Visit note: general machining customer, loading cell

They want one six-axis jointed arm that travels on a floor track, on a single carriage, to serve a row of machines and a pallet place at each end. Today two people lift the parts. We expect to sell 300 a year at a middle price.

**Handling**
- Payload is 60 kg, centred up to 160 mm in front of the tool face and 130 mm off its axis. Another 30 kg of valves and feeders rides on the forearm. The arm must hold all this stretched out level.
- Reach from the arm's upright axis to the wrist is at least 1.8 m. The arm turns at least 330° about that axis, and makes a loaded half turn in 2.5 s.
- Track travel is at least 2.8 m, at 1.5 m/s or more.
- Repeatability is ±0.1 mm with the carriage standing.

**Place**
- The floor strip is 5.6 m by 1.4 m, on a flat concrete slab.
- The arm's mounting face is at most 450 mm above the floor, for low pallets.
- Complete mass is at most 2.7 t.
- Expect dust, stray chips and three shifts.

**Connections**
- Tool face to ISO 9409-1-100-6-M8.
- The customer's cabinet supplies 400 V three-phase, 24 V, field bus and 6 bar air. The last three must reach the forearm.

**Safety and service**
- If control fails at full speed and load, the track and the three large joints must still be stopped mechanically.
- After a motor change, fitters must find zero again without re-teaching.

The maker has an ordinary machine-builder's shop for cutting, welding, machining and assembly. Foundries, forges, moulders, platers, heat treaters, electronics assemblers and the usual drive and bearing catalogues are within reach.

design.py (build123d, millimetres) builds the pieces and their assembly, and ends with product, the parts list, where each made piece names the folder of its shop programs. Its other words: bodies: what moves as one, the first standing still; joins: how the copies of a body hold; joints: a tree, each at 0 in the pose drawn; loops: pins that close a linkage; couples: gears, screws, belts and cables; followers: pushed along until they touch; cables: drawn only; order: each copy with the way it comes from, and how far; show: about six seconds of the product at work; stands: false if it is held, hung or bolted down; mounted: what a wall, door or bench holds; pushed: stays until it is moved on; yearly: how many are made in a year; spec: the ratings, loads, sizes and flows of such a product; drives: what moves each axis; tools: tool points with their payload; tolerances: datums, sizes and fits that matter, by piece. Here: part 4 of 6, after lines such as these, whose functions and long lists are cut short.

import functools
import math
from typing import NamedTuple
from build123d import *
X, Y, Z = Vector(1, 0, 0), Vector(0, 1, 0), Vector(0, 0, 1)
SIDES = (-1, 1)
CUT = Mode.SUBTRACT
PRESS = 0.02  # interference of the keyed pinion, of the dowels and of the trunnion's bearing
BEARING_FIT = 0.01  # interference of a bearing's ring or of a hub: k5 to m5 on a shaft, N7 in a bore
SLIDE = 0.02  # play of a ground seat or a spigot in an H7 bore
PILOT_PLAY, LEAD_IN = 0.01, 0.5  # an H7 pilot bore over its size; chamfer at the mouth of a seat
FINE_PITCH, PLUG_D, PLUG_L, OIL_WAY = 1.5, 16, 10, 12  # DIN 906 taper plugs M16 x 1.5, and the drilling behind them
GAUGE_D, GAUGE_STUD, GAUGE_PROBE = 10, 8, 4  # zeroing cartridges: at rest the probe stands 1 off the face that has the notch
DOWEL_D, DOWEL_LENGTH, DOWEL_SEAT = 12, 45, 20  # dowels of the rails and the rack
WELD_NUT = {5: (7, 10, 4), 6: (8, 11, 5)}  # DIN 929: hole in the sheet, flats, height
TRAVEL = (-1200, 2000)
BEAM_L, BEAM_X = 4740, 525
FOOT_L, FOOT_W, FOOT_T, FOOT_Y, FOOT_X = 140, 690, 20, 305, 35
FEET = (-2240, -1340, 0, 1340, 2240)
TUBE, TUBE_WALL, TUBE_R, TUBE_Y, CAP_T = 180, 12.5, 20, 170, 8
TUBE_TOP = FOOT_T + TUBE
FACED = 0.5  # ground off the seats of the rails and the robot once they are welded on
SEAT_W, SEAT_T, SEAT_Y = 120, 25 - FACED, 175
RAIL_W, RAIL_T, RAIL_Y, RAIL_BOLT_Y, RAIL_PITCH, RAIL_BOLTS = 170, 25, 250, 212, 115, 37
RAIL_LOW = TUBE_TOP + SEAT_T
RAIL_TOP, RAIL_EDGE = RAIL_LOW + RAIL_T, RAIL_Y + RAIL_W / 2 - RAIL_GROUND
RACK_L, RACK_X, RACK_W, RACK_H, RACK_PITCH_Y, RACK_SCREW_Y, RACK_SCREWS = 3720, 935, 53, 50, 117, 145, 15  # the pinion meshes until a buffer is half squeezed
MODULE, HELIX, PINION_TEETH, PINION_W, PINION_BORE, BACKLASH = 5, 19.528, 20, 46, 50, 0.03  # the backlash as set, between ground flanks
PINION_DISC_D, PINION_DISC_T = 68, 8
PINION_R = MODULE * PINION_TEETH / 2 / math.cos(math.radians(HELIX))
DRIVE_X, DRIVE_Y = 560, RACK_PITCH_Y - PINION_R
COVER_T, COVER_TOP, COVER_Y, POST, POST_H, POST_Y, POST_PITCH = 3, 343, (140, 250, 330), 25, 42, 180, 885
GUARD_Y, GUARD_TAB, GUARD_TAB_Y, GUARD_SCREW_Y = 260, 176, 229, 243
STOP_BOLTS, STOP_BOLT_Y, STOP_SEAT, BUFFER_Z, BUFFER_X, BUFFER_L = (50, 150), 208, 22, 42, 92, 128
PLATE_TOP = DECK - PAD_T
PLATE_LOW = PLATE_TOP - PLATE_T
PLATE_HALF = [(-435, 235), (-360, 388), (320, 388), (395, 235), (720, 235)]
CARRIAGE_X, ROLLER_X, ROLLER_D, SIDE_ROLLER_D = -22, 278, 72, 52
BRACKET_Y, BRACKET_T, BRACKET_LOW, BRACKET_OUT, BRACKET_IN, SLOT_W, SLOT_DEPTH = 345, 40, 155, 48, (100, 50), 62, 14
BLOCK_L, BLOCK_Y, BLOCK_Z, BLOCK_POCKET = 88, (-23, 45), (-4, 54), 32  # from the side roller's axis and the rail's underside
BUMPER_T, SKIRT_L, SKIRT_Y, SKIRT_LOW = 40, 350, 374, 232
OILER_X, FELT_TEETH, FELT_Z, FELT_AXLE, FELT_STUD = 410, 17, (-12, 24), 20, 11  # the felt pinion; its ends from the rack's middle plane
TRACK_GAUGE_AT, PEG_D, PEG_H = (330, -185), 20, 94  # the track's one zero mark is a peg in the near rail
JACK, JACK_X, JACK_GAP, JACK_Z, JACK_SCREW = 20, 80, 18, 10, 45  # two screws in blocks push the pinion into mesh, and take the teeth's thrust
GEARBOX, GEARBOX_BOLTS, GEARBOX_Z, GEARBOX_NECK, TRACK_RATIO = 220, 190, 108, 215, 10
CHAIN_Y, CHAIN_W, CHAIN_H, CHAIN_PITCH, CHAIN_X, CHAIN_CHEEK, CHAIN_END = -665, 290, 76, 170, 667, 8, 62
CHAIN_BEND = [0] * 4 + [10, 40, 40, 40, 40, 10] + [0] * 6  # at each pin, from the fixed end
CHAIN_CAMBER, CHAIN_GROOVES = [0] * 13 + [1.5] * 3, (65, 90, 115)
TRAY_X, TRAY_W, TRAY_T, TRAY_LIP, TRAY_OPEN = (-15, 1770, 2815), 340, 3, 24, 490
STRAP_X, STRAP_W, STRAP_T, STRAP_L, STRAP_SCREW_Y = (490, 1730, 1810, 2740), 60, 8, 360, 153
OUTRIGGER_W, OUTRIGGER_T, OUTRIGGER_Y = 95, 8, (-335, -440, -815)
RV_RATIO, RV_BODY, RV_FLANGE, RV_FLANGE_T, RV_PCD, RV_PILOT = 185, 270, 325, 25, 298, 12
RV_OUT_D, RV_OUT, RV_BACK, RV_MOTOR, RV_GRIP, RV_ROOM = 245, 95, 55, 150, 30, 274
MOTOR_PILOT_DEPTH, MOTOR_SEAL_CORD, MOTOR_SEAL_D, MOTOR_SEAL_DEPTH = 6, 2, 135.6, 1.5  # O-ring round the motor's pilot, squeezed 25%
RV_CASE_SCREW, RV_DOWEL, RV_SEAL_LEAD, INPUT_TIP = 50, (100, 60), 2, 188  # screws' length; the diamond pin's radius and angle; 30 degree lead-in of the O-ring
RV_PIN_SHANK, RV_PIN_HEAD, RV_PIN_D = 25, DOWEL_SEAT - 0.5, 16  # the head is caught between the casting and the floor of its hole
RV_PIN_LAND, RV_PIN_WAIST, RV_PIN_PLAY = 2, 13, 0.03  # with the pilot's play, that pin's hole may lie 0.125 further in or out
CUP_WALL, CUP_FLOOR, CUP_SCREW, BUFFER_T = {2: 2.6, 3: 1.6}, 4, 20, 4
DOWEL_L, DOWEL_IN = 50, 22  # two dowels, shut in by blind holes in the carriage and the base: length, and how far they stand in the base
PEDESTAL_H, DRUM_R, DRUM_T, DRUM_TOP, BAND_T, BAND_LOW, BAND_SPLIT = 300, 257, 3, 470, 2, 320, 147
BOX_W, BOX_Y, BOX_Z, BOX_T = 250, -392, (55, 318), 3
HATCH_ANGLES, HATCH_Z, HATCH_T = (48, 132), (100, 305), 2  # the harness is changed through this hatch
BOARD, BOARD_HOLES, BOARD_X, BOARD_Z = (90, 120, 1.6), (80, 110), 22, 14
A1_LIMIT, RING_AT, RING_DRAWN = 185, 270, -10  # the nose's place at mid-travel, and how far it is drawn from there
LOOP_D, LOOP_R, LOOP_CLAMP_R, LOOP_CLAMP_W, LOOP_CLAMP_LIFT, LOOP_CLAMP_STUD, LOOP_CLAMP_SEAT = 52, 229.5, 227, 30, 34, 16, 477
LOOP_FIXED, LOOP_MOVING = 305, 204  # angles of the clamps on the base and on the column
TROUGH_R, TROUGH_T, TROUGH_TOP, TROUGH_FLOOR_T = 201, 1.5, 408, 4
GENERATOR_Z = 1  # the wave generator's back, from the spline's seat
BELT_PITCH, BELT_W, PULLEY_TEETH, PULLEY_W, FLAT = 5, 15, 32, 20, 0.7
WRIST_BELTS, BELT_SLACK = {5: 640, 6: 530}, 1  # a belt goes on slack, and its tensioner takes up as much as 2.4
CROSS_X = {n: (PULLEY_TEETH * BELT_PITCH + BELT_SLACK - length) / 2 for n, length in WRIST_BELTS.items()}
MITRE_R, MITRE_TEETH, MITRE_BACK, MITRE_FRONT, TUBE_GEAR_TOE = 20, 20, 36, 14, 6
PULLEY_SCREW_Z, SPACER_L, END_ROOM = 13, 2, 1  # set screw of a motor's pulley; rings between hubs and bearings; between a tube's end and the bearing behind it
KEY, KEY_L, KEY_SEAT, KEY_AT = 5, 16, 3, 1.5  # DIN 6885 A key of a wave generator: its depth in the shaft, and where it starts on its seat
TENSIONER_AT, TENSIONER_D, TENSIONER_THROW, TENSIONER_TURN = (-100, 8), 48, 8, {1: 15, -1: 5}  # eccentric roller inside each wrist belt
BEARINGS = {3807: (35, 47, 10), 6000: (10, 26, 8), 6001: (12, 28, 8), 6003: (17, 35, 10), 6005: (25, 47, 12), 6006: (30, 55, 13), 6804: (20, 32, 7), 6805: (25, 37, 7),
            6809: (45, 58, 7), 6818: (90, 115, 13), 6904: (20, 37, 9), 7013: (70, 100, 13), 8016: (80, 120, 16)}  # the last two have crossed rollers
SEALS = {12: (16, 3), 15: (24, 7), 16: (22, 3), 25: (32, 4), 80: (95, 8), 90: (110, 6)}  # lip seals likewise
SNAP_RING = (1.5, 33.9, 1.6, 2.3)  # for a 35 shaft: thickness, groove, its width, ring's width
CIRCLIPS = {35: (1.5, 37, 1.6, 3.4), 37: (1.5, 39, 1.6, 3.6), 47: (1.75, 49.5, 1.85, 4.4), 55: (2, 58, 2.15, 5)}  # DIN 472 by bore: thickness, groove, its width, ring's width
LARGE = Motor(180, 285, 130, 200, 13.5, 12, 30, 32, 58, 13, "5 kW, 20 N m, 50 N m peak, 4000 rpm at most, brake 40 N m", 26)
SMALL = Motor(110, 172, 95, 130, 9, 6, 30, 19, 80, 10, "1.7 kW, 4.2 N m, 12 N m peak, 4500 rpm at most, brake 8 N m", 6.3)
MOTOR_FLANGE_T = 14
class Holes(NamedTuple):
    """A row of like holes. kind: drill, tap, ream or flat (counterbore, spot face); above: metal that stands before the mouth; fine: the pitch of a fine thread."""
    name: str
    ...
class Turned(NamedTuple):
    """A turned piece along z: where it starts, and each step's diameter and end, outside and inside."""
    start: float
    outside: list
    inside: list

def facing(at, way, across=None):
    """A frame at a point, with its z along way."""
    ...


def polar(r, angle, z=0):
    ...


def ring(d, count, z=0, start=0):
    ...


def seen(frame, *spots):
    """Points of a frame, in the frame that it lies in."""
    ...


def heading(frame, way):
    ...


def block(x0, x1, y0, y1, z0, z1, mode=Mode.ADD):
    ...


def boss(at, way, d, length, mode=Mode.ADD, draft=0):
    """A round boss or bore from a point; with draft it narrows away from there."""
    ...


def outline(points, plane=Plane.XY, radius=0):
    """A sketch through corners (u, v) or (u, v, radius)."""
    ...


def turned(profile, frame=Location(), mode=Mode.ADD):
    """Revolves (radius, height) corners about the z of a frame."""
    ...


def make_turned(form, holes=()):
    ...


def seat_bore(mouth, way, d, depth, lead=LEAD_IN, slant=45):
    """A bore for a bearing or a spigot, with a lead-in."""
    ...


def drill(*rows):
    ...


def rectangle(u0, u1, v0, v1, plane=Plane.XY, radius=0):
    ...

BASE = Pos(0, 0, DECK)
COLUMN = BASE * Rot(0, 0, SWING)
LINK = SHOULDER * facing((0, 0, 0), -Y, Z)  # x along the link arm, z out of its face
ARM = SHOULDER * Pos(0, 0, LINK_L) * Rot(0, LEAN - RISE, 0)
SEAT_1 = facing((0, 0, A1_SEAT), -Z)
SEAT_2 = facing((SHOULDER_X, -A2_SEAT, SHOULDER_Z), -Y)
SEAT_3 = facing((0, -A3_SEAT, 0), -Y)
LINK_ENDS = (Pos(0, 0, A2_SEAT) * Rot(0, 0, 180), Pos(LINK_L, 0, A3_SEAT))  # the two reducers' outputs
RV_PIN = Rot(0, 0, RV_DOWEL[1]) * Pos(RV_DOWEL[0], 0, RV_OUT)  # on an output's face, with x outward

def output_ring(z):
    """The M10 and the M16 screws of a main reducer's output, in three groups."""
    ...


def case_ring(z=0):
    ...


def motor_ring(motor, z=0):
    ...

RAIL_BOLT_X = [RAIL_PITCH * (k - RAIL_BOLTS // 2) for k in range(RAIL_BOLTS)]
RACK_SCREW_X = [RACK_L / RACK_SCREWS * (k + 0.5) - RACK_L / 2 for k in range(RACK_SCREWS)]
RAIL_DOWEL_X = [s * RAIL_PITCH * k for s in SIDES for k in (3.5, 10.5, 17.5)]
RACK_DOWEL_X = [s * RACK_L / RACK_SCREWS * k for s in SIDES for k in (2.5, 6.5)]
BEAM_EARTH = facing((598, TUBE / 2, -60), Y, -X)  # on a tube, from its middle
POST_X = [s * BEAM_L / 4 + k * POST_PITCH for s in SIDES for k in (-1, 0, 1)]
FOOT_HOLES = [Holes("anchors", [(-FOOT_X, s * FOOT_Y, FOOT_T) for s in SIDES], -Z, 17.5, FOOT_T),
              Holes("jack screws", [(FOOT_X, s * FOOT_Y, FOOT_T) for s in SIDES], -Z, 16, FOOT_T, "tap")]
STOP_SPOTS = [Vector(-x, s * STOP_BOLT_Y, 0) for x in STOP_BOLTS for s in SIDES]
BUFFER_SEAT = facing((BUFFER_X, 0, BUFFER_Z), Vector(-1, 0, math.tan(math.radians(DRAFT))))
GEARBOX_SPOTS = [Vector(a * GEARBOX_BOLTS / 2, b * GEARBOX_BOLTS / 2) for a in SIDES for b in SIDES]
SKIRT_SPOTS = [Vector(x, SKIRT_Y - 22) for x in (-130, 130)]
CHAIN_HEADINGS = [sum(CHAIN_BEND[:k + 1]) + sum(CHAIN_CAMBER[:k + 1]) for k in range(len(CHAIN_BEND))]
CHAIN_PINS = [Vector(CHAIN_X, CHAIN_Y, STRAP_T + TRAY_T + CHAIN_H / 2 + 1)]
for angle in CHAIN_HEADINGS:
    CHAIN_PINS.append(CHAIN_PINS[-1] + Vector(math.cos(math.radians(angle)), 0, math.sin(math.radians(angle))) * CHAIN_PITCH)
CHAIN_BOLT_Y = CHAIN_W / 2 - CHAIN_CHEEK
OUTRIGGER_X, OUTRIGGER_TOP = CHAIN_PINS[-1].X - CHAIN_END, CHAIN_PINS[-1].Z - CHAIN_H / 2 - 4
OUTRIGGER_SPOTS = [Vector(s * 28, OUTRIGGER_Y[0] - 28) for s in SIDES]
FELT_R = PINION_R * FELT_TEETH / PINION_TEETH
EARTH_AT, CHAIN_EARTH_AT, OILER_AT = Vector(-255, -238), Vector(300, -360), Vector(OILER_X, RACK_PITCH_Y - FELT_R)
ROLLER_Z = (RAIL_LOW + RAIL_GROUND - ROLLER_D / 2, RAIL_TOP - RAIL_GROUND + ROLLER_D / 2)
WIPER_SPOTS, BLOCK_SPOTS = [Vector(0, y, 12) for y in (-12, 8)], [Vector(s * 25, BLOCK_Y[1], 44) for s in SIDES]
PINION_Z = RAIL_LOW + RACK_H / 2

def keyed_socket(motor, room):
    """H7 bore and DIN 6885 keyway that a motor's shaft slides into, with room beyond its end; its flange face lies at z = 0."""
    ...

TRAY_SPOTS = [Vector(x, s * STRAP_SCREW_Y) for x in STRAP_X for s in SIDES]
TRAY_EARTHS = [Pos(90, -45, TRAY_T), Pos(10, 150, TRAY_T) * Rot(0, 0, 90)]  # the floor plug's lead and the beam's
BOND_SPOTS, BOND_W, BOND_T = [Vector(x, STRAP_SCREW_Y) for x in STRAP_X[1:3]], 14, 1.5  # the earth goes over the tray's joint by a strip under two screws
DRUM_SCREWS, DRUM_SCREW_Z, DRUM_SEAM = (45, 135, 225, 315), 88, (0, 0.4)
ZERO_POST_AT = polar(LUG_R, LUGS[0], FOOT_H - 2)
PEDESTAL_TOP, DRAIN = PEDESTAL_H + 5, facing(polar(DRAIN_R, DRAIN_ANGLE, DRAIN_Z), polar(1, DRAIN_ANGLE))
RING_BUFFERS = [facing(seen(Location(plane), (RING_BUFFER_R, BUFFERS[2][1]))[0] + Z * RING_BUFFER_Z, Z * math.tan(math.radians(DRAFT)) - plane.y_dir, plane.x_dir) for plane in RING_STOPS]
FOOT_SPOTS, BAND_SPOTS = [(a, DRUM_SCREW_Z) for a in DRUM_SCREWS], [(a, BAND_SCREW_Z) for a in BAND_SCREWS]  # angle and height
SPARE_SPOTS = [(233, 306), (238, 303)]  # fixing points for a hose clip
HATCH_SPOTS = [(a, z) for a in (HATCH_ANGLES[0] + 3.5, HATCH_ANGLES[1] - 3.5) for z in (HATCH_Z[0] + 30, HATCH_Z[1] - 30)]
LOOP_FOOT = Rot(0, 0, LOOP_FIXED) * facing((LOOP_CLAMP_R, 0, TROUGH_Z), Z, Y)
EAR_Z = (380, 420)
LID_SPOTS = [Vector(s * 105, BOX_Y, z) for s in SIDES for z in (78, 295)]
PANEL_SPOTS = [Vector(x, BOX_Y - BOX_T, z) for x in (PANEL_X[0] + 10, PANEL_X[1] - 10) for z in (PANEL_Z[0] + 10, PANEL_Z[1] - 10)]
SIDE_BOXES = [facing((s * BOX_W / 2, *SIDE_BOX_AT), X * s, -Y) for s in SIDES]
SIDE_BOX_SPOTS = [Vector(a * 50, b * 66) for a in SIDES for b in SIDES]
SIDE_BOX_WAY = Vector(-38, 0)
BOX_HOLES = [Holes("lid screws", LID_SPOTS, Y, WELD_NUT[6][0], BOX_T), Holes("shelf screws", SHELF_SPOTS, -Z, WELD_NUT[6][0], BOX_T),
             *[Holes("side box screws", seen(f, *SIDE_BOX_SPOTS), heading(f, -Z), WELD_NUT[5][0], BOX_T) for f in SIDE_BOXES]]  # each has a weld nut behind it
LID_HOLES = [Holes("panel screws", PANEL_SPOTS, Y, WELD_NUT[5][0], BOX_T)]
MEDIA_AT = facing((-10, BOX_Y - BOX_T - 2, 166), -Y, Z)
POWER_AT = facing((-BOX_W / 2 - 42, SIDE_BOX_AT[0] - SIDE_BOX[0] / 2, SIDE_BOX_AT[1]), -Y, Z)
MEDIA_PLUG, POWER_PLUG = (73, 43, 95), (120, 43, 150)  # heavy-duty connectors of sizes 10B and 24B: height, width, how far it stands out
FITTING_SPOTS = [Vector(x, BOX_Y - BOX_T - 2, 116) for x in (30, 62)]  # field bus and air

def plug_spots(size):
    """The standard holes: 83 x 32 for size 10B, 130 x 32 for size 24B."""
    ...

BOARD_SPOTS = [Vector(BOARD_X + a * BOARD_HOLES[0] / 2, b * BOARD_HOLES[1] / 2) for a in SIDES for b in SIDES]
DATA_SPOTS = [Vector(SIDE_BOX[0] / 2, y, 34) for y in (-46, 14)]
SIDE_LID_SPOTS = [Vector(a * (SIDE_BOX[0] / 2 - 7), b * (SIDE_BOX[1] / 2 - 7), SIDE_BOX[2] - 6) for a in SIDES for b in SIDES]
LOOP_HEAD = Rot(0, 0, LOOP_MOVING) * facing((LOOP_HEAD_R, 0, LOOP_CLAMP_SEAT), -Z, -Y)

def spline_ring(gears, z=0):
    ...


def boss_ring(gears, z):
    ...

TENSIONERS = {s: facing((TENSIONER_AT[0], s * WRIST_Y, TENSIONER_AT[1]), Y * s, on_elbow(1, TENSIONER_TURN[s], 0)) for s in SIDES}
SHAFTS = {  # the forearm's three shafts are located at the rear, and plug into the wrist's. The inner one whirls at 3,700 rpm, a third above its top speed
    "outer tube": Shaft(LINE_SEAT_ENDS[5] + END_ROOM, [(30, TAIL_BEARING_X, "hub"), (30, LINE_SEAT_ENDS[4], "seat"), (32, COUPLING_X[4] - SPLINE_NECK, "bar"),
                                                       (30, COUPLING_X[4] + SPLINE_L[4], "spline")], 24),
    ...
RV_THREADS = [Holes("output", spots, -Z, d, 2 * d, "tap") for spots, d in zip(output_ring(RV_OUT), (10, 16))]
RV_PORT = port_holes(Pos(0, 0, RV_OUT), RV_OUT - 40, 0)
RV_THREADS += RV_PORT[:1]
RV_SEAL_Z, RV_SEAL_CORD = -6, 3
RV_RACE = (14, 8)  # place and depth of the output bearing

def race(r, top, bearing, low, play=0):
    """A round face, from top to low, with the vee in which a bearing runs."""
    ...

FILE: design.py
def make_main_reducer_output():
    r = (RV_OUT_D - SLIDE) / 2
    with BuildPart() as output:
        turned([(25.1, -39.9), *race(r, RV_OUT - 1, RV_RACE, -39.9)[::-1], (r - 1, RV_OUT), (0, RV_OUT), (0, 40), (25.1, 40)])
        drill(*RV_THREADS, RV_PORT[1], Holes("diamond pin", [RV_PIN.position], -Z, RV_PIN_D, DOWEL_SEAT, "ream", False))
    return output.part


INPUT_BOLT_Z = INPUT_TIP - 14


def make_main_reducer_input():
    """The long input gear, keyed to the motor's shaft and drawn against its end by a bolt; its origin lies on the motor's flange face. Its teeth are left off"""
    with BuildPart() as gear:
        turned([(6.75, 12), (25, 12), (25, INPUT_TIP - 1), (24, INPUT_TIP), (10, INPUT_TIP), (10, INPUT_BOLT_Z), (6.75, INPUT_BOLT_Z)])
        keyed_socket(LARGE, 0)
    return gear.part


def make_o_ring(bore, cord):
    with BuildPart() as seal:
        Torus((bore + cord) / 2, cord / 2)
    return seal.part


def flatted_bore(d, z0, z1):
    """An N7 bore with a flat."""
    with BuildSketch(Plane.XY.offset(z0)) as hole:
        Circle((d - BEARING_FIT) / 2)
        with Locations((d - FLAT + SLIDE, 0)):
            Rectangle(d, d, mode=CUT)
    extrude(hole.sketch, amount=z1 - z0, mode=CUT)


def make_circular_spline(gears):
    """Its teeth and those of the cup are left off"""
    return make_turned(Turned(0, [(gears.outside - SLIDE, gears.width)], [(gears.pitch + 0.1, gears.width)]), [Holes("screws", spline_ring(gears), Z, 1.1 * gears.bolt, gears.width)])


def make_flexspline(gears):
    r, floor = gears.pitch / 2 - 0.05, gears.reach - gears.boss_t
    with BuildPart() as cup:
        turned([(r - 0.8, GENERATOR_Z), (r, GENERATOR_Z), (r, floor + 0.8, 2), (gears.boss / 2, floor + 0.8), (gears.boss / 2, gears.reach), (gears.bore / 2, gears.reach),
                (gears.bore / 2, floor), (r - 0.8, floor, 1.2)])
        drill(Holes("screws", boss_ring(gears, floor), Z, gears.boss_hole, gears.boss_t))
    return cup.part


def make_wave_generator(gears):
    r, bore, top = gears.pitch / 2 - 0.95, (gears.shaft - BEARING_FIT) / 2, gears.width - GENERATOR_Z
    with BuildPart() as generator:
        turned([(bore, GENERATOR_Z), (r, GENERATOR_Z), (r, top), (gears.hub / 2, top), (gears.hub / 2, gears.hub_end), (bore, gears.hub_end)])
        block(0, gears.shaft / 2 + KEY - KEY_SEAT + 0.3, -KEY / 2, KEY / 2, 0, gears.hub_end, CUT)
    return generator.part


# ---------------------------------------------------------------- drive parts and standard parts, bought

PULLEY_R = PULLEY_TEETH * BELT_PITCH / (2 * math.pi)
SET_SCREW = (4, 5)


PULLEY_THREAD = Holes("set screw", [(PULLEY_R, 0, PULLEY_SCREW_Z)], -X, SET_SCREW[0], PULLEY_R - SMALL.shaft / 2 + FLAT, "tap")  # of a motor's pulley, whose shaft has no shoulder for it


def make_pulley(bore, bearing=None, flanged=True, hub=0):
    """HTD 5M pulley, a press fit on its shaft; with a bearing, the next shaft runs in its back. One pulley of each belt has no flanges, so that the belt slips on."""
    r, low, top = PULLEY_R - 0.57, (PULLEY_W - BELT_W) / 2 - 1, PULLEY_W + hub
    with BuildPart() as pulley:
        boss((0, 0, 0), Z, 2 * r, PULLEY_W)
        with BuildSketch():
            with PolarLocations(r, PULLEY_TEETH):
                Polygon((0.2, -1.8), (0.2, 1.8), (-2.1, 1), (-2.1, -1), align=None)
        extrude(amount=PULLEY_W, mode=CUT)
        for z in (0, PULLEY_W - low) * flanged:
            boss(Z * z, Z, 2 * PULLEY_R + 4, low)
        if hub:
            boss(Z * PULLEY_W, Z, bore + 8, hub)
        flatted_bore(bore, 0, top)
        if bore == SMALL.shaft:
            drill(PULLEY_THREAD)
        if bearing:
            _, outside, width = BEARINGS[bearing]
            seat_bore((0, 0, 0), Z, outside - PRESS, width)
            boss((0, 0, 0), Z, outside - 4, width + END_ROOM, CUT)
    return pulley.part


BELT_TOOTH, BELT_BACK = ((-1.4, -0.55), (-0.7, -2.3), (0.7, -2.3), (1.4, -0.55)), 1.2  # along and above the pitch line


def make_belt(centres, phase=0.0, roller=None):
    """HTD 5M belt round two equal pulleys, the first at the origin and the second on x; a roller at (x, y) lifts one span from inside."""
    wheels = [(Vector(), PULLEY_R), (X * centres, PULLEY_R)]
    if roller:
        wheels.insert(1 if roller[1] > 0 else 2, (Vector(*roller), TENSIONER_D / 2 - BELT_TOOTH[1][1]))
    normals = [180]  # clockwise from the back of the first pulley: where the belt leaves each wheel
    for (a, ra), (b, rb) in zip(wheels, wheels[1:] + wheels[:1]):
        normal = math.degrees(math.atan2((b - a).Y, (b - a).X) + math.acos((ra - rb) / (b - a).length))
        normals.append(normals[-1] - (normals[-1] - normal) % 360)
    wraps = list(zip(wheels + wheels[:1], normals, normals[1:] + [-180]))

    def run(h):
        arcs = [[centre + polar(r + h, a) for a in (start, (start + end) / 2, end)] for (centre, r), start, end in wraps]
        return Wire([Edge.make_three_point_arc(*arcs[0]), *[edge for a, b in zip(arcs, arcs[1:]) for edge in (Edge.make_line(a[2], b[0]), Edge.make_three_point_arc(*b))]])

    line = run(0)
    teeth = round(line.length / BELT_PITCH)
    places = [((k + phase + u / BELT_PITCH) / teeth % 1, h) for k in range(teeth) for u, h in BELT_TOOTH]
    with BuildPart() as belt:
        with BuildSketch(Plane.XY.offset(PULLEY_W / 2)):
            add(-Face(run(BELT_BACK)))
            Polygon(*[line @ at + Z.cross(line % at) * h for at, h in places][::-1], align=None, mode=CUT)
        extrude(amount=BELT_W / 2, both=True)
    return belt.part


def make_wrist_belt(n, side):
    x, _, z = seen(TENSIONERS[side], X * TENSIONER_THROW)[0]
    return make_belt(-CROSS_X[n], -side * BELT_SLACK / 4 / BELT_PITCH, (x - CROSS_X[n], -side * z))


def make_mitre_gear(bore, way=0):
    """Module 2, a press fit on its shaft; its cone's tip lies at the origin and its hub points to -z. With way, the bore narrows to that under the teeth.

    The spacer behind it sets the backlash; the teeth are drawn thin"""
    cone, step = MITRE_R * math.sqrt(2), 360 / MITRE_TEETH
    flank = [(-2.5, 1.85), (0, 1.42), (1, 1.05), (2, 0.55)]  # height above the pitch cone, half thickness
    tooth = [(MITRE_R * math.tan(math.pi / 4 + h / cone), s * math.degrees(w / (MITRE_R + h * 0.7))) for s in SIDES for h, w in flank[::-s]]
    rim = [polar(r, (k + 0.25) * step + a, -MITRE_R) for k in range(MITRE_TEETH) for r, a in tooth]
    with BuildPart() as gear:
        loft([Face(Wire.make_polygon([p * f for p in rim])) for f in (1.15, 0.6)], ruled=True)
        turned([(0, -MITRE_FRONT), (14.9, -MITRE_FRONT), (16, -12.9), (22.4, -17.6), (17.4, -22.6), (0, -22.6)], mode=Mode.INTERSECT)
        boss((0, 0, -MITRE_BACK), Z, 29, MITRE_BACK - MITRE_R)
        flatted_bore(bore, -MITRE_BACK, -MITRE_FRONT - TUBE_GEAR_TOE * bool(way))
        if way:
            boss((0, 0, -MITRE_FRONT), -Z, way, TUBE_GEAR_TOE, CUT)
    return gear.part


TENSIONER_RACE = TENSIONER_D / 2 - 5


def make_tensioner_hub():
    """Turns about its screw, at the origin, until the belt is tight."""
    r = TENSIONER_RACE
    with BuildPart() as hub:
        turned([(0, 0), (r + 1, 0), (r + 1, 1.9), (r, 1.9), (r, 20.1), (r + 1, 20.1), (r + 1, 21), (0, 21)], Pos(TENSIONER_THROW, 0, 0))
        drill(Holes("head", [(0, 0, 21)], -Z, 14, 9, "flat"), Holes("screw", [(0, 0, 21)], -Z, 8.4, 21), Holes("key", [(TENSIONER_THROW + 9, 0, 21)], -Z, 4, 6, "flat"))
    return hub.part


def make_tensioner_roller():
    with BuildPart() as roller:
        turned([(TENSIONER_RACE + 0.05, 2), (TENSIONER_D / 2, 2, 0.5), (TENSIONER_D / 2, 20, 0.5), (TENSIONER_RACE + 0.05, 20)], Pos(TENSIONER_THROW, 0, 0))
    return roller.part


def make_circlip(bore):
    """As it lies in its groove; the lugs are at -y."""
    t, groove, _, width = CIRCLIPS[bore]
    with BuildPart() as clip:
        with BuildSketch():
            Circle(groove / 2)
            with Locations((0, -0.2 * width)):
                Circle(groove / 2 - 0.8 * width, mode=CUT)
            with Locations((0, 2.6 - groove / 2)):
                Rectangle(0.45 * bore, 4.4)
            Circle(groove / 2, mode=Mode.INTERSECT)
            with Locations((0, -groove / 2)):
                Rectangle(0.2 * bore, bore / 2, mode=CUT)
            with Locations(*[(s * 0.16 * bore, 3.1 - groove / 2) for s in SIDES]):
                Circle(1, mode=CUT)
        extrude(amount=t)
    return clip.part


def make_snap_ring():
    t, groove, _, width = SNAP_RING
    with BuildPart() as clip:
        turned([(groove / 2, 0), (groove / 2 + width, 0), (groove / 2 + width, t), (groove / 2, t)])
        block(-2, 2, -groove, 0, 0, t, CUT)
    return clip.part


def make_shaft_seal(d):
    """Its back lies on z = 0, and its lip leans toward the grease."""
    outside, w = SEALS[d]
    r, h = d / 2, (outside + 2 * PRESS - d) / 2
    with BuildPart() as seal:
        turned([(r + a * h, b * w) for a, b in ((0.25, 0), (1, 0), (1, 1), (0.72, 1), (0.72, 0.3), (0.42, 0.3), (0.36, 0.92), (0.2, 0.92), (0, 0.7))])
    return seal.part


def make_parallel_key():
    with BuildPart() as key:
        with BuildSketch():
            SlotOverall(KEY_L, KEY)
        extrude(amount=KEY)
    return key.part

def make_bearing_ring(size, part):
    bore, outside, width = BEARINGS[size]
    r0, r1, r2, r3 = bore / 2, bore / 2 + 0.16 * (outside - bore), outside / 2 - 0.16 * (outside - bore), outside / 2
    balls = (width / 2, 0.08 * (outside - bore))
    with BuildPart() as bearing:
        if part == "inner":
            turned([(r0, 0), *race(r1, width, balls, 0)[::-1], (r0, width)])
        else:
            turned([(r2, 0.3), (r2, 0), (r3, 0), (r3, width), (r2, width), (r2, width - 0.3), *race(r1, width - 0.3, balls, 0.3, 0.05)])
    return bearing.part


CAP_HEAD = {3: (5.5, 2.5), 4: (7, 3), 5: (8.5, 4), 6: (10, 5), 8: (13, 6), 10: (16, 8), 12: (18, 10), 16: (24, 14)}  # head, key
HEXAGON = {4: (7, 2.8, 3.2), 6: (10, 4, 5.2), 8: (13, 5.3, 6.8), 10: (16, 6.4, 8.4), 12: (18, 7.5, 10.8), 16: (24, 10, 14.8), 20: (30, 12.5, 18), 24: (36, 15, 21.5)}  # flats, head, nut
THICK_WASHER, LARGE_WASHER = (6.4, 17, 3), (5.5, 18, 2)  # DIN 7349 M6, DIN 440 M5
WASHER = {6: (6.4, 12, 1.6), 8: (8.4, 16, 1.6), 10: (10.5, 20, 2), 12: (13, 24, 2.5), 16: (17, 30, 3), 20: (21, 37, 3), 24: (25, 44, 4)}


def hexagon(flats, z, height, mode=Mode.ADD):
    extrude(outline([(p.X, p.Y) for p in ring(flats / math.cos(math.pi / 6), 6)], Plane.XY.offset(z)), amount=height, mode=mode)


def make_cap_screw(d, length):
    head, key = CAP_HEAD[d]
    with BuildPart() as screw:
        turned([(0, -length), (d / 2, -length), (d / 2, 0), (head / 2, 0), (head / 2, 0.9 * d), (0.45 * head, d), (0, d)])
        hexagon(key, 0.45 * d, d, CUT)
    return screw.part


def make_countersunk_screw(d, length):
    with BuildPart() as screw:
        turned([(0, -length), (d / 2, -length), (d / 2, -0.62 * d), (1.12 * d, 0), (0, 0)])
        hexagon(0.6 * d, -0.44 * d, d, CUT)
    return screw.part


def make_set_screw(d, length):
    with BuildPart() as screw:
        turned([(0, -length), (0.39 * d, -length), (d / 2, 0.12 * d - length), (d / 2, 0), (0, 0)])
        hexagon(d / 2, -d / 2, d / 2, CUT)
    return screw.part


def make_hexagon_bolt(d, length, collar=0):
    with BuildPart() as bolt:
        boss((0, 0, 0), -Z, d, length)
        hexagon(HEXAGON[d][0], 0, HEXAGON[d][1] + collar)
        if collar:
            boss((0, 0, 0), Z, 2.2 * d, collar)
    return bolt.part


def make_nut(d, height=None):
    with BuildPart() as nut:
        hexagon(HEXAGON[d][0], 0, height or HEXAGON[d][2])
        Hole(d / 2)
    return nut.part


def make_lock_nut(d, flats):
    with BuildPart() as nut:
        hexagon(flats, 0, 4)
        Hole(d / 2)
    return nut.part


def make_weld_nut(d):
    hole, flats, height = WELD_NUT[d]
    with BuildPart() as nut:
        hexagon(flats, 0, height)
        boss((0, 0, 0), -Z, hole - 0.04, 0.9)  # pilot
        Hole(d / 2)
    return nut.part


def make_sleeve_part(bore, outside, height):
    """A washer, spacer, buffer or dowel."""
    with BuildPart() as part:
        turned([(bore / 2, 0), (outside / 2, 0), (outside / 2, height), (bore / 2, height)])
    return part.part


def make_diamond_pin():
    """A dowel whose upper half bears only along y, so that the pitch of the two dowels may stray."""
    with BuildPart() as pin:
        boss((0, 0, 0), Z, 16, DOWEL_L)
        for s in SIDES:
            relief = [(s * 1.5, -8), (s * 9, -8), (s * 9, 8), (s * 1.5, 8), (s * 6, 0)]
            extrude(outline(relief, Plane.XY.offset(DOWEL_L - DOWEL_IN)), amount=DOWEL_IN, mode=CUT)
    return pin.part


def make_reducer_pin():
    """Its shank is pressed into the casting up to the shoulder. Its head slides into the output's H7 hole and bears only along y: it clocks the reducer, and leaves the centring to the pilot."""
    r, head, land = DOWEL_D / 2, (RV_PIN_D - RV_PIN_PLAY) / 2, RV_PIN_LAND / 2
    with BuildPart() as pin:
        turned([(0, -RV_PIN_HEAD), (head - 1, -RV_PIN_HEAD), (head, 2 - RV_PIN_HEAD), (head, 0), (r, 0), (r, RV_PIN_SHANK - 2), (r - LEAD_IN, RV_PIN_SHANK), (0, RV_PIN_SHANK)])
        for s in SIDES:
            relief = [(s * land, -head), (s * RV_PIN_D, -head), (s * RV_PIN_D, head), (s * land, head), (s * RV_PIN_WAIST / 2, 0)]
            extrude(outline(relief), amount=-RV_PIN_HEAD, mode=CUT)
    return pin.part


def make_studded(d, length, head, height, flats=0):
    """A round head on a threaded stud: a buffer, or a grease nipple under its cap."""
    with BuildPart() as part:
        turned([(0, -length), (d / 2, -length), (d / 2, 0), (head / 2, 0), (head / 2, height, 1.5), (0, height)])
        if flats:
            hexagon(flats, 0, height / 3)
    return part.part


def make_gauge_cartridge(reach):
    """Its sprung probe is pushed in by the dial gauge that is screwed onto its head; both are drawn as one, at rest"""
    r = GAUGE_PROBE / 2
    with BuildPart() as cartridge:
        add(make_studded(GAUGE_D, GAUGE_STUD, 15, 20, 16))
        turned([(0, -reach), (r, r - reach), (r, 0), (0, 0)])
    return cartridge.part


FLOOR_GLANDS, LUG_END = [(Vector(78, 0, 24), 36), (Vector(78, 0, 58), 20)], Vector(22, 0, 7)


def make_oil_plug():
    with BuildPart() as plug:
        boss((0, 0, 0), -Z, PLUG_D, PLUG_L)  # its thread tapers 1 in 16, and is drawn parallel
        hexagon(8, -5, 5, CUT)
    return plug.part


def make_floor_plug():
    with BuildPart() as plug:
        extrude(rectangle(-52, 52, -22, 22, Plane.XY, 5), amount=76)
        extrude(rectangle(-34, 34, -25, 25, Plane.XY.offset(48), 3), amount=12)
        for at, d in FLOOR_GLANDS:
            boss(at, -X, d, 26)
    return plug.part


def make_earth_lug():
    """Its barrel points along x."""
    with BuildPart() as lug:
        boss((0, 0, 0), Z, WASHER[8][1], WASHER[8][2])
        block(6.8, 7.8, -3, 3, 0, LUG_END.Z)
        boss(LUG_END, -X, 8.6, LUG_END.X - 7)
        boss((0, 0, 0), Z, WASHER[8][0], WASHER[8][2], CUT)
    return lug.part


# ---------------------------------------------------------------- where each copy goes, in the order of assembly

WORLD = Location()
PLACES, BODIES, JOINS, JOINTS, COUPLES, DRIVES, SCREWS, SPACERS = {}, {"track": []}, [], [], [], [], {}, {}
STANDARDS = {"Cap screw": "ISO4762", "Hexagon bolt": "ISO4017", "Countersunk screw": "ISO10642"}
PAINTED_OVER = ("Cap screw M5x18", "Cap screw M10x50", "Cap screw M12x50", "Cap screw M16x60")  # with the arm


def fit(piece, body, *places):
    """Adds copies of a piece to a body, and gives their names."""
    known = PLACES.setdefault(piece, [])
    names = [f"{piece}-{len(known) + k + 1}" for k in range(len(places))]
    known.extend(places)
    BODIES.setdefault(body, []).extend(names)
    return names


def put(steps, names, way=None, travel=150, frame=WORLD):
    steps.append({"put": names, **({"from": heading(frame, way), "travel": travel} if way else {})})
    return names


def put_each(steps, piece, body, places, way=Z, travel=150):
    """Copies that each come in along a direction of their own."""
    return [put(steps, fit(piece, body, at), way, travel, at)[0] for at in places]


def put_group(steps, name, group, way, travel, frame=WORLD):
    steps.append({"group": name, "steps": group})
    put(steps, ["@" + name], way, travel, frame)


def screw(steps, body, frame, spots, d, length, way=Z, kind="Cap screw", travel=None):
    """Screws whose heads bear on spots and look along way. They are grade 10.9, on the reducers 12.9, and locked and sealed by a patch on the thread."""
    name = f"{kind} M{d}x{length}"
    SCREWS[name] = {"bought": f"{STANDARDS[kind]} M{d}x{length}", "finish": "zinc steel"}
    return put(steps, fit(name, body, *[frame * facing(p, way) for p in spots]), way, travel or length + 2, frame)


def bulkhead_fittings(steps, piece, body, places, d, wall):
    """Fittings that go through a wall, and their lock nuts behind it."""
    put_each(steps, piece, body, places, travel=70)
    put_each(steps, f"Lock nut M{d}", body, [at * facing((0, 0, -wall), -Z) for at in places], travel=12)


def join(kind, first, *others):
    JOINS.extend([first, other, kind] for other in others)


def weld_nuts(steps, sheet, row):
    """Nuts behind a row of holes in a sheet of the base."""
    seats = [BASE * facing(Vector(p) + row.way * row.depth, row.way) for p in row.spots]
    d, = (d for d, (hole, *_) in WELD_NUT.items() if hole == row.d)
    join("weld", sheet, *put(steps, fit(f"Weld nut M{d}", "carriage", *seats), row.way, 10))


def hinge(name, on, moves, frame, way=Z, span=None, **more):
    JOINTS.append({"name": name, "type": "hinge", "on": on, "moves": moves, "at": frame.position, "axis": heading(frame, way), **({"range": span} if span else {}), **more})


def motor(steps, size, data, body, name, seat):
    """A servomotor on its seat; its rotor is a body of its own."""
    fixed = [fit(f"{size} motor {part}", body, seat)[0] for part in ("housing", "stator", "brake", "resolver")]
    rotor = fit(f"{size} motor rotor", name, seat)[0]
    hinge(name, body, name, seat)
    put(steps, [*fixed, rotor], -Z, 330, seat)
    return fixed[1], rotor


def motor_screws(steps, data, body, seat):
    spots = motor_ring(data, -MOTOR_FLANGE_T)
    if data is SMALL:
        put(steps, fit("Thick washer M6", body, *[seat * facing(p, -Z) for p in spots]), -Z, 20, seat)
        spots = [p - Z * THICK_WASHER[2] for p in spots]
    screw(steps, body, seat, spots, data.bolt, data.bolt_length, -Z)


def main_reducer(steps, n, seat, output, case_body, output_body):
    """The cycloidal reducer of axis n, screwed to its seat, and the O-rings on both sides of its oil. The port in its output is the drain of axis 1; the others are plugged."""
    unit = []
    parts = put(unit, fit("Main reducer case", case_body, seat) + fit("Main reducer output", output_body, output))
    unit.append({"put": fit("Reducer O-ring", case_body, seat * Pos(0, 0, RV_SEAL_Z)), "in_place": "opened"})  # stretched over the pilot
    if n > 1:
        oil_plugs(unit, output_body, [output * Pos(0, 0, RV_OUT)])
    put_group(steps, f"reducer {n}", unit, Z, 160, seat)
    screw(steps, case_body, seat, case_ring(RV_FLANGE_T), 12, RV_CASE_SCREW)
    put_each(steps, "Motor O-ring", case_body, [seat * Pos(0, 0, MOTOR_SEAL_DEPTH / 2 - RV_MOTOR)], -Z, 30)
    return parts


def main_motor(steps, n, size, data, body):
    """The motor of axis n goes in with the reducer's input gear bolted to its shaft."""
    unit, seat, name = [], MAIN_SEATS[n], f"motor {n}"
    motors[n] = motor(unit, size, data, body, name, seat)
    reducers[n] = reducers[n] + put_each(unit, "Main reducer input", name, [seat], travel=60)
    screw(unit, name, seat, [Z * INPUT_BOLT_Z], 12, 140)
    put_group(steps, name, unit, -Z, 480, seat)
    motor_screws(steps, data, body, seat)


def output_screws(steps, body, output, washers=True):
    """On aluminium the heads bear on hardened washers: 45 kN on an M10 and 110 kN on an M16 press less than 240 MPa, and hold 18,000 N m."""
    for spots, d, length in zip(output_ring(RV_OUT + RV_GRIP), (10, 16), (45, 55)):
        if washers:
            put(steps, fit(f"Hard washer M{d}", body, *[output * Pos(p) for p in spots]), Z, 20, output)
            spots, length = [p + Z * WASHER[d][2] for p in spots], length + 5
        screw(steps, body, output, spots, d, length)


def buffers(steps, size, body, seats):
    for at in seats:
        cup, = put_each(steps, f"{size} crush cup", body, [at], travel=20)
        screw(steps, body, at, [Z * CUP_FLOOR], 10, CUP_SCREW, travel=65)
        pressed(steps, f"{size} buffer", body, at, Z, 12, cup)


def oil_plugs(steps, body, ports):
    put_each(steps, "Oil plug", body, [at * Pos(0, 0, -0.5) for at in ports], travel=20)


GAUGES = {"Gauge cartridge": 15, "Flange gauge cartridge": 17, "Column gauge cartridge": 29, "Track gauge cartridge": 38, "Link gauge cartridge": 58}  # how far the probe reaches


def gauges(steps, piece, body, *places):
    put_each(steps, piece, body, places, travel=GAUGES[piece] + 2)


def circular_spline(steps, piece, gears, body, seat, length):
    name, = put_each(steps, f"{piece} case", body, [seat], travel=60)
    screw(steps, body, seat, spline_ring(gears, gears.width), gears.bolt, length, travel=60)
    return name


def flexspline(steps, piece, gears, body, seat):
    """Screwed to its hub from inside the cup."""
    name, = put_each(steps, f"{piece} output", body, [seat], -Z, 60)
    screw(steps, body, seat, boss_ring(gears, gears.reach - gears.boss_t), gears.boss_bolt, gears.boss_bolt_length, -Z, travel=60)
    return name


def key(steps, shaft, body, at):
    put_each(steps, "Parallel key", body, [at * SHAFTS[shaft].key_seat()], travel=8)


def seal(steps, d, body, back, way, housing):
    """back's z looks toward the grease; the seal is pressed in from way."""
    pressed(steps, f"Shaft seal {d}", body, back, way, 25, housing)


def along(frame, z, way=Z):
    """A place on a frame's axis."""
    return frame * facing(Z * z, way)


def bearing(steps, size, at, way, shaft, shaft_body, seat, seat_body, travel=40):
    """Pressed onto shaft and into seat; with None the ring is a push fit, and an outer one lies between a shoulder and a circlip."""
    inner, outer = put(steps, fit(f"Bearing {size} inner ring", shaft_body, at) + fit(f"Bearing {size} outer ring", seat_body, at), way, travel, at)
    for part, on in ((inner, shaft), (outer, seat)):
        if on:
            join("press", part, on)


def circlip(steps, bore, body, seat, housing, travel=30):
    join("snap", housing, *put_each(steps, f"Circlip {bore}", body, [seat], travel=travel))


def spacer(steps, size, body, at, start, end, way, travel=40):
    """A ring between a hub and the inner ring of a bearing: it carries the thrust."""
    bore = BEARINGS[size][0]
    name, outside = f"Spacer {bore}x{end - start:g}", {10: 14, 12: 15, 17: 21, 20: 24, 45: 49}[bore]
    SPACERS[name] = (bore + 0.1, outside, end - start)
    put_each(steps, name, body, [at * Pos(0, 0, start)], way, travel)


def pressed(steps, piece, body, at, way, travel, on):
    name, = put(steps, fit(piece, body, at), way, travel, at)
    join("press", name, on)
    return name


def belt(steps, piece, body, at):
    name, = fit(piece, body, at)
    steps.append({"put": [name], "in_place": "wound"})  # an endless belt, laid slack over its pulleys
    return name


def belted(follows, drive, pulleys, name):
    COUPLES.append({"follows": follows, "drive": drive, "between": pulleys, "belt": name})


def earth_lugs(steps, body, places):
    """Each on a screw of its own, on a spot that is kept free of paint."""
    put_each(steps, "Earth lug", body, places, travel=20)
    for at in places:
        screw(steps, body, at, [Z * WASHER[8][2]], 8, 12)


def drive(joint, parts, rated, peak, speed, **more):
    DRIVES.append({"joint": joint, "by": list(parts), "rated": rated, "peak": peak, "speed": speed, "brake": True, **more})


def geared(follows, drive, ratio, between, **more):
    COUPLES.append({"follows": follows, "drive": drive, "ratio": ratio, "between": between, **more})


# The beam is welded, painted and anchored
ORDER = []
BEAM = Pos(BEAM_X, 0, 0)
HALVES = [BEAM * Rot(0, 0, 180), BEAM]  # the near and the far side
ENDS = [half * Pos(BEAM_L / 2, 0, RAIL_TOP) for half in HALVES]
feet = put(ORDER, fit("Foot plate", "track", *[BEAM * Pos(x, 0, 0) for x in FEET]))
tubes = put(ORDER, fit("Beam tube", "track", *[half * Pos(0, TUBE_Y, FOOT_T + TUBE / 2) for half in HALVES]), Z)
for tube, y in zip(tubes, (-TUBE_Y, TUBE_Y)):
    caps = [BEAM * facing((s * (BEAM_L / 2 - CAP_T), y, FOOT_T + TUBE / 2), X * s, Y * s) for s in SIDES]
    join("weld", tube, *feet, *put_each(ORDER, "Tube cap", "track", caps))
join("weld", *put(ORDER, fit("Centre strip", "track", BEAM * Pos(0, 0, TUBE_TOP)), Z), *tubes)
seats = [put(ORDER, fit(piece, "track", half * Pos(0, SEAT_Y, TUBE_TOP)), Z)[0] for piece, half in zip(("Rail seat", "Rack seat"), HALVES)]
for tube, seat in zip(tubes, seats):
    join("weld", tube, seat)
BEAM_EARTHS = [at * BEAM_EARTH for at in PLACES["Beam tube"]]
earth_lugs(ORDER, "track", BEAM_EARTHS[:1])
screw(ORDER, "track", BEAM_EARTHS[1], [Vector()], 8, 12)
foot_spots = [[BEAM * Pos(x, 0, 0) * Pos(p) for x in FEET for p in row.spots] for row in FOOT_HOLES]
anchors = put(ORDER, fit("Floor anchor", "track", *foot_spots[0]), Z, 40)  # what stands in the floor is left off
put(ORDER, fit("Nut M16", "track", *foot_spots[1]), Z, 40)
screw(ORDER, "track", WORLD, [at.position + Z * (55 - FOOT_T) for at in foot_spots[1]], 16, 55, kind="Hexagon bolt")
rails = put(ORDER, fit("Rail", "track", *[half * Pos(0, RAIL_Y, RAIL_LOW) for half in HALVES]), Z)
put(ORDER, fit("Rail bolt", "track", *[half * Pos(x, RAIL_BOLT_Y, RAIL_TOP) for half in HALVES for x in RAIL_BOLT_X]), Z, 50)
rack, = put(ORDER, fit("Rack", "track", Pos(RACK_X, RACK_PITCH_Y, RAIL_LOW)), Z)
screw(ORDER, "track", WORLD, [(RACK_X + x, RACK_SCREW_Y, RAIL_LOW + RACK_H - 13) for x in RACK_SCREW_X], 12, 55)
for half, seat, part, y, places in [*zip(HALVES, seats, rails, [RAIL_BOLT_Y] * 2, [RAIL_DOWEL_X] * 2), (Pos(RACK_X, 0, 0), seats[1], rack, RACK_SCREW_Y, RACK_DOWEL_X)]:
    dowels = put(ORDER, fit("Dowel", "track", *[half * Pos(x, y, RAIL_LOW - DOWEL_SEAT) for x in places]), Z, 80)
    join("press", seat, *dowels)
    join("press", part, *dowels)
put(ORDER, fit("Cover post", "track", *[BEAM * Pos(x, POST_Y, RAIL_TOP) for x in POST_X]), Z, 30)
pressed(ORDER, "Zero peg", "track", Pos(*TRACK_GAUGE_AT, RAIL_TOP), Z, 40, rails[0])


def close_end(s):
    """The end stop with its buffer, and the cover and the guard, at one end of the beam."""
    end = ENDS[s > 0]
    put(ORDER, fit("End stop", "track", end), Z)
    screw(ORDER, "track", end, [p + Z * STOP_SEAT for p in STOP_SPOTS], 16, 65)
    put_each(ORDER, "Track buffer", "track", [end * BUFFER_SEAT], travel=30)
    guard, cover = (Pos(s * BEAM_L / 4, 0, 0) * half for half in HALVES)
    ORDER.append({"put": fit("Rail cover", "track", cover), "path": [Z * 2, X * s * 220, Z * 100]})
    put(ORDER, fit("Rail guard", "track", guard), Z, 250)
    put(ORDER, fit("Cover bolt", "track", *[cover * Pos(k * POST_PITCH, POST_Y, RAIL_TOP + POST_H + COVER_T) for k in (-1, 0, 1)]), Z, 70)
    screw(ORDER, "track", guard, [(k * POST_PITCH, GUARD_SCREW_Y, RAIL_TOP + COVER_T) for k in (-1, 0, 1)], 6, 12, travel=70)


close_end(-1)

# The carriage is welded, gets its rollers, and is rolled on from the open end
carriage, rolling = [], []
CAR = Pos(CARRIAGE_X, 0, 0)
plate, = put(carriage, fit("Carriage plate", "carriage", Pos(0, 0, PLATE_LOW)))
pad, = put(carriage, fit("Robot pad", "carriage", Pos(0, 0, PLATE_TOP)), Z)
bumpers = [facing((x, 0, 0), X, Y) for x in (PLATE_HALF[0][0], PLATE_HALF[-1][0] - BUMPER_T)]
join("weld", plate, pad, *put(carriage, fit("Stop block", "carriage", *bumpers), -Z))
JACKS = [Pos(DRIVE_X + s * JACK_X, DRIVE_Y - GEARBOX / 2 - JACK_GAP, PLATE_TOP) for s in SIDES]
join("weld", plate, *put(carriage, fit("Jack block", "carriage", *JACKS), Z))
CORNERS = [(e, s) for s in SIDES for e in SIDES]
for e, s in CORNERS:
    at = CAR * facing((e * ROLLER_X, s * BRACKET_Y, 0), Y * s, X * -s)
    bracket, = put(carriage, fit("Roller bracket" if e * s < 0 else "Roller bracket left", "carriage", at), -Z)
    side = CAR * facing((e * (ROLLER_X + BRACKET_OUT + BLOCK_L / 2), s * (RAIL_EDGE + SIDE_ROLLER_D / 2 - PRESS), RAIL_LOW), Z, X * s)  # preloaded
    join("weld", bracket, plate, *put(carriage, fit("Side block", "carriage", side), X * e, 60))
    rolling += [("Carrying", 24, at * Pos(0, z, FACED) * Rot(0, 0, turn), BRACKET_T - SLOT_DEPTH - FACED, rails[s > 0]) for z, turn in zip(ROLLER_Z, (90, -90))]
    rolling += [("Side", 20, side * Pos(0, 0, BLOCK_Z[0] + BLOCK_POCKET) * Rot(0, 0, -90), BLOCK_Z[1] - BLOCK_Z[0] - BLOCK_POCKET, rails[s > 0])]
for k, (size, d, at, grip, rail) in enumerate(rolling):  # each stud is turned until its roller bears; its eccentric is drawn centred
    name = f"roller {k + 1}"
    stud, tyre = put(carriage, fit(f"{size} roller stud", "carriage", at) + fit(f"{size} roller", name, at), -Z, 90, at)
    put_each(carriage, f"Washer M{d}", "carriage", [at * Pos(0, 0, grip)], travel=30)
    put_each(carriage, f"Thin nut M{d}", "carriage", [at * Pos(0, 0, grip + WASHER[d][2])], travel=30)
    hinge(name, "carriage", name, at * Pos(0, 0, -15))
    COUPLES.append({"follows": name, "drive": "track", "between": [tyre, rail], "friction": True})
for (e, s), side in zip(CORNERS, PLACES["Side block"]):
    at = side * Pos(e * s * (BLOCK_L / 2 + 5), 0, 0)
    put(carriage, fit("Rail wiper", "carriage", at), X * e, 30)
    screw(carriage, "carriage", at, [p + X * e * s * 5 for p in WIPER_SPOTS], 5, 16, X * e * s)
    screw(carriage, "carriage", side, BLOCK_SPOTS, 8, 12, Y)
for at in (CAR * Rot(0, 0, 180), CAR):
    put(carriage, fit("Side sheet", "carriage", at), Y, 60, at)
    screw(carriage, "carriage", at, [p + Z * (PLATE_LOW - 2) for p in SKIRT_SPOTS], 6, 12, -Z)
put_group(ORDER, "carriage", carriage, X, 3450)
close_end(1)
FELT = Pos(OILER_AT + Z * PINION_Z) * Rot(0, 0, 90)  # it goes in through the gearbox's hole
_, felt = parts = fit("Felt axle", "carriage", FELT) + fit("Felt pinion", "felt pinion", FELT)
ORDER.append({"put": parts, "path": [Z * -(FELT_STUD + 1), Y * -15, X * (DRIVE_X - OILER_X), Z * 250]})
hinge("felt pinion", "carriage", "felt pinion", FELT)
geared("felt pinion", "track", math.degrees(1 / FELT_R), [felt, rack])
put_each(ORDER, "Rack oiler", "carriage", [Pos(OILER_AT + Z * PLATE_TOP)], travel=30)
gauges(ORDER, "Track gauge cartridge", "carriage", Pos(*TRACK_GAUGE_AT, PLATE_TOP))
JOINTS.insert(0, {"name": "track", "type": "slide", "on": "track", "moves": "carriage", "at": (0, 0, RAIL_TOP), "axis": X, "range": TRAVEL})

# Track drive: the pinion goes down beside the rack and is pushed into mesh
gearbox, GEAR = [], Pos(DRIVE_X, DRIVE_Y, PLATE_TOP)
TRACK_SEAT = GEAR * facing((0, -GEARBOX_NECK, GEARBOX_Z), Y, Z)
_, gear_out, gear_in = put(gearbox, fit("Gearbox housing", "carriage", GEAR) + fit("Gearbox output", "pinion", GEAR * Rot(0, 0, 90)) + fit("Gearbox input", "track motor", TRACK_SEAT))
pinion = pressed(gearbox, "Pinion", "pinion", Pos(DRIVE_X, DRIVE_Y, PINION_Z) * Rot(0, 0, 90), -Z, 60, gear_out)
DISC = facing((DRIVE_X, DRIVE_Y, PINION_Z - PINION_W / 2), -Z)
put_each(gearbox, "Pinion disc", "pinion", [DISC], travel=30)
screw(gearbox, "pinion", DISC, [Z * PINION_DISC_T], 12, 30, kind="Countersunk screw")
ORDER += [{"group": "gearbox", "steps": gearbox}, {"put": ["@gearbox"], "path": [Y * -15, Z * 250]}]
for at in JACKS:  # set at the rack's tightest place; 10 degrees on both take up 0.025 of backlash
    screw(ORDER, "carriage", at, [(0, JACK_GAP - JACK_SCREW, JACK_Z)], 8, JACK_SCREW, -Y)
screw(ORDER, "carriage", GEAR, [p + Z * 18 for p in GEARBOX_SPOTS], 12, 40)
hinge("pinion", "carriage", "pinion", GEAR)
track_motor = motor(ORDER, "Large", LARGE, "carriage", "track motor", TRACK_SEAT)
motor_screws(ORDER, LARGE, "carriage", TRACK_SEAT)
geared("pinion", "track", math.degrees(1 / PINION_R), [pinion, rack])
geared("track motor", "pinion", TRACK_RATIO, [gear_in, gear_out], unit=True)
drive("track", track_motor, 3300, 8400, 1890)  # 20 N m x 10 x 0.9 on a radius of 53; the motor runs at 3,400 rpm

# Tray and energy chain
TRAY = Pos(0, CHAIN_Y, STRAP_T)
straps = put(ORDER, fit("Tray strap", "track", *[Pos(x, CHAIN_Y, 0) for x in STRAP_X]), Z)  # each is fixed on site by a countersunk M8 anchor, which is left off
screw(ORDER, "track", TRAY, [(CHAIN_X - CHAIN_END, s * CHAIN_BOLT_Y, 0) for s in SIDES], 8, 90, -Z, "Hexagon bolt", -150)
unit = []
tray, = put(unit, fit("Tray", "track", TRAY))
TRAY_LUGS = [TRAY * at for at in TRAY_EARTHS]
earth_lugs(unit, "track", TRAY_LUGS)
put_each(unit, "Nut M8", "track", [at * facing(Z * -TRAY_T, -Z) for at in TRAY_LUGS], travel=20)
put_group(ORDER, "tray", unit, Z, 150)
put(ORDER, fit("Tray extension", "track", TRAY), Z)
put(ORDER, fit("Bonding strip", "track", TRAY * Pos(0, 0, TRAY_T)), Z, 40)
screw(ORDER, "track", TRAY, [p + Z * (TRAY_T + BOND_T * (p in BOND_SPOTS)) for p in TRAY_SPOTS], 5, 10, travel=40)
OUTRIGGER = Pos(OUTRIGGER_X, 0, 0)
put(ORDER, fit("Chain bracket", "carriage", OUTRIGGER), Z)
screw(ORDER, "carriage", OUTRIGGER, [p + Z * (PLATE_TOP + OUTRIGGER_T) for p in OUTRIGGER_SPOTS], 10, 20)
CHAIN_EARTH = Pos(CHAIN_EARTH_AT + Z * PLATE_TOP) * Rot(0, 0, -70)
earth_lugs(ORDER, "carriage", [CHAIN_EARTH])
LINKS = [f"chain {k + 1}" for k in range(len(CHAIN_BEND))]
CHAIN = [Pos(p) * Rot(0, -a, 0) for p, a in zip(CHAIN_PINS, CHAIN_HEADINGS)]
CHAIN_ENDS = [Pos(CHAIN_PINS[0]), Pos(CHAIN_PINS[-1]) * Rot(0, 180, 0)]
put(ORDER, fit("Chain fixed end", "track", CHAIN_ENDS[0]) + fit("Chain moving end", "carriage", CHAIN_ENDS[1]), Z)
put(ORDER, fit("Nut M8", "track", *[CHAIN_ENDS[0] * Pos(-CHAIN_END, s * CHAIN_BOLT_Y, CHAIN_H / 2) for s in SIDES]), Z, 30)
ORDER += [{"put": fit("Chain link", name, at), "in_place": "opened"} for name, at in zip(LINKS, CHAIN)]  # the cheeks spring over the pins
for body, pin in (("track", CHAIN_PINS[0]), ("carriage", CHAIN_PINS[-1])):
    put(ORDER, fit("Chain cable clamp", body, Pos(pin - X * CHAIN_END)), Z, 80)
for name, before, at, bend, camber in zip(LINKS, ["track", *LINKS], CHAIN, CHAIN_BEND, CHAIN_CAMBER):
    hinge(name, before, name, at, -Y, (-bend - camber, 44 - bend - camber), limp=True)
screw(ORDER, "carriage", CHAIN_ENDS[1], [(CHAIN_END, s * CHAIN_BOLT_Y, -CHAIN_H / 2) for s in SIDES], 8, 100, -Z)
put(ORDER, fit("Nut M8", "carriage", *[facing((OUTRIGGER_X, CHAIN_Y + s * CHAIN_BOLT_Y, OUTRIGGER_TOP - OUTRIGGER_T), -Z) for s in SIDES]), -Z, 30)
FLOOR_PLUGS = [facing((x, y, STRAP_T + TRAY_T + 16), X) for x, y in ((5, -556), (45, -591), (25, -626), (60, -521))]
FLOOR_AIR = facing((300, -512, STRAP_T + TRAY_T + 10.5), X)
FLOOR_HOOD = Pos(225, -672, STRAP_T + TRAY_T)
join("rests", tray, *put(ORDER, fit("Floor cable plug", "track", *FLOOR_PLUGS) + fit("Floor power plug", "track", FLOOR_HOOD) + fit("Floor air coupling", "track", FLOOR_AIR), Z))

# Base, with its drum and junction box
arm, shell = [], []
base, = put(arm, fit("Base", "carriage", BASE))
pressed(arm, "Reducer diamond pin", "carriage", BASE * SEAT_1 * RV_PIN, -Z, 40, base)
oil_plugs(arm, "carriage", [BASE * DRAIN])
put_each(arm, "Drain O-ring", "carriage", [BASE * Pos(0, 0, PEDESTAL_H - MOTOR_SEAL_DEPTH / 2)], travel=30)
buffers(arm, "Axis", "carriage", [BASE * at for at in RING_BUFFERS])
STOP_RING = BASE * Pos(0, 0, PEDESTAL_TOP) * Rot(0, 0, RING_AT + RING_DRAWN)
stop_ring, = put_each(arm, "Stop ring", "stop ring", [STOP_RING], travel=80)
trough, = put(shell, fit("Trough floor", "carriage", BASE))
join("weld", trough, *put(shell, fit("Trough wall", "carriage", BASE), Z))
drum, = put(shell, fit("Drum", "carriage", BASE), Z, 400)
join("weld", trough, drum)
boxed = []
box, = put(boxed, fit("Junction box", "carriage", BASE))
for row in BOX_HOLES:
    weld_nuts(boxed, box, row)
put_group(shell, "box", boxed, -Y, 150)
join("weld", drum, box)
shell.append({"put": fit("Harness loop clamp", "carriage", BASE * LOOP_FOOT), "path": [Z * (LOOP_CLAMP_STUD + 6), polar(-100, LOOP_FIXED), Z * 400]})

put_each(shell, "Nut M10", "carriage", [BASE * LOOP_FOOT * facing(Z * -TROUGH_FLOOR_T, -Z)], travel=20)
put_group(arm, "drum", shell, Z, 330)


def drum_screws(spots, sheet):
    """Through a thick washer and a sheet of that thickness."""
    for a, z in spots:
        at = BASE * facing(polar(DRUM_R + DRUM_T + sheet, a, z), polar(1, a))
        put_each(arm, "Thick washer M6", "carriage", [at], travel=10)
        screw(arm, "carriage", at, [Z * THICK_WASHER[2]], 6, THICK_WASHER[2] + sheet + DRUM_T)


put(arm, fit("Drum hatch", "carriage", BASE), Y, 100)
drum_screws(HATCH_SPOTS, HATCH_T)
drum_screws(SPARE_SPOTS, 0)
for a in DRUM_SCREWS:
    screw(arm, "carriage", BASE, [polar(DRUM_R + DRUM_T, a, DRUM_SCREW_Z)], 6, 16, polar(1, a))
shell = []
band, = put(shell, fit("Drum band", "carriage", BASE))
SPLIT = BASE * Rot(0, 0, BAND_SPLIT) * Pos(DRUM_R + DRUM_T + BAND_T, 0, 0)
join("weld", band, *put(shell, fit("Band ear", "carriage", *[SPLIT * facing((0, y, 0), -Y) for y in (-4, 9)]), X, 40, SPLIT))
put_group(arm, "band", shell, Z, 180)
join("clamp", band, drum)
screw(arm, "carriage", SPLIT, [(13, -9, z) for z in EAR_Z], 6, 25, -Y)
put(arm, fit("Nut M6", "carriage", *[SPLIT * facing((13, 9, z), Y) for z in EAR_Z]), Y, 20, SPLIT)
drum_screws(BAND_SPOTS, BAND_T)
pressed(arm, "Zero post", "carriage", BASE * Pos(ZERO_POST_AT), Z, 40, base)
for piece, grommet, at in zip(("Power box", "Resolver box"), ("Grommet", "Data grommet"), SIDE_BOXES):
    join("snap", box, *put_each(arm, grommet, "carriage", [BASE * at * Pos(SIDE_BOX_WAY)], travel=20))
    put_each(arm, piece, "carriage", [BASE * at])
    screw(arm, "carriage", BASE * at, [p + Z * 4 for p in SIDE_BOX_SPOTS], 5, 12)
DATA_BOX = BASE * SIDE_BOXES[1]
DATA_PLUGS = [DATA_BOX * facing(p, X) for p in DATA_SPOTS]
put_each(arm, "Data plug", "carriage", DATA_PLUGS, travel=70)
arm.append({"put": fit("Lock nut M20", "carriage", *[at * facing((0, 0, -4), -Z) for at in DATA_PLUGS]), "path": [Y * 12, X * 70]})
arm.append({"put": fit("Resolver board", "carriage", DATA_BOX * Pos(BOARD_X, 0, BOARD_Z)), "path": [X * 2, Y * 5, X * 70]})
screw(arm, "carriage", DATA_BOX, [p + Z * (BOARD_Z + BOARD[2]) for p in BOARD_SPOTS], 3, 8)
for at in SIDE_BOXES:
    put_each(arm, "Side box lid", "carriage", [BASE * at])
    screw(arm, "carriage", BASE * at, [p + Z * 6 for p in SIDE_LID_SPOTS], 4, 16)
boxed = []
weld_nuts(boxed, *put(boxed, fit("Box lid", "carriage", BASE)), *LID_HOLES)
put_group(arm, "lid", boxed, -Y, 60)
screw(arm, "carriage", BASE, [p - Y * BOX_T for p in LID_SPOTS], 6, 12, -Y)
panel = []
put(panel, fit("Connector panel", "carriage", BASE))
FITTINGS = [BASE * facing(p, -Y) for p in FITTING_SPOTS]
for piece, at in zip(("Tool socket", "Air coupling"), FITTINGS):
    bulkhead_fittings(panel, piece, "carriage", [at], 16, 2)
for steps, piece, at, size, length in ((arm, "Power", POWER_AT, POWER_PLUG, 10), (panel, "Supply", MEDIA_AT, MEDIA_PLUG, 12)):
    housing, = put_each(steps, piece + " socket", "carriage", [BASE * at], travel=130)
    screw(steps, "carriage", BASE * at, [p + Z * 6 for p in plug_spots(size)], 4, length, travel=70)
    join("snap", housing, *put_each(steps, piece + " plug", "carriage", [BASE * at], travel=40))
put(panel, fit("Nut M4", "carriage", *[BASE * MEDIA_AT * facing(p - Z * 2, -Z) for p in plug_spots(MEDIA_PLUG)]), Y, 20)
put_group(arm, "panel", panel, -Y, 60)
screw(arm, "carriage", BASE, [p - Y * 2 for p in PANEL_SPOTS], 5, 10, -Y, travel=110)

# Column, with reducers 1 and 2
column = []
turret, = put(column, fit("Column", "column", COLUMN))
put_each(column, "Harness loop clamp", "column", [COLUMN * LOOP_HEAD], travel=30)
MAIN_SEATS = {n: seat * Pos(0, 0, -RV_MOTOR) * Rot(0, 0, turn) for n, seat, turn in ((1, COLUMN * SEAT_1, 180), (2, COLUMN * SEAT_2, 270), (3, ARM * SEAT_3, 90))}
reducers = {1: main_reducer(column, 1, COLUMN * SEAT_1, BASE * SEAT_1, "column", "carriage"),
            2: main_reducer(column, 2, COLUMN * SEAT_2, LINK * LINK_ENDS[0], "column", "link arm")}
put_group(arm, "column", column, Z, 250)
output_screws(arm, "carriage", BASE * SEAT_1, washers=False)
motors = {}
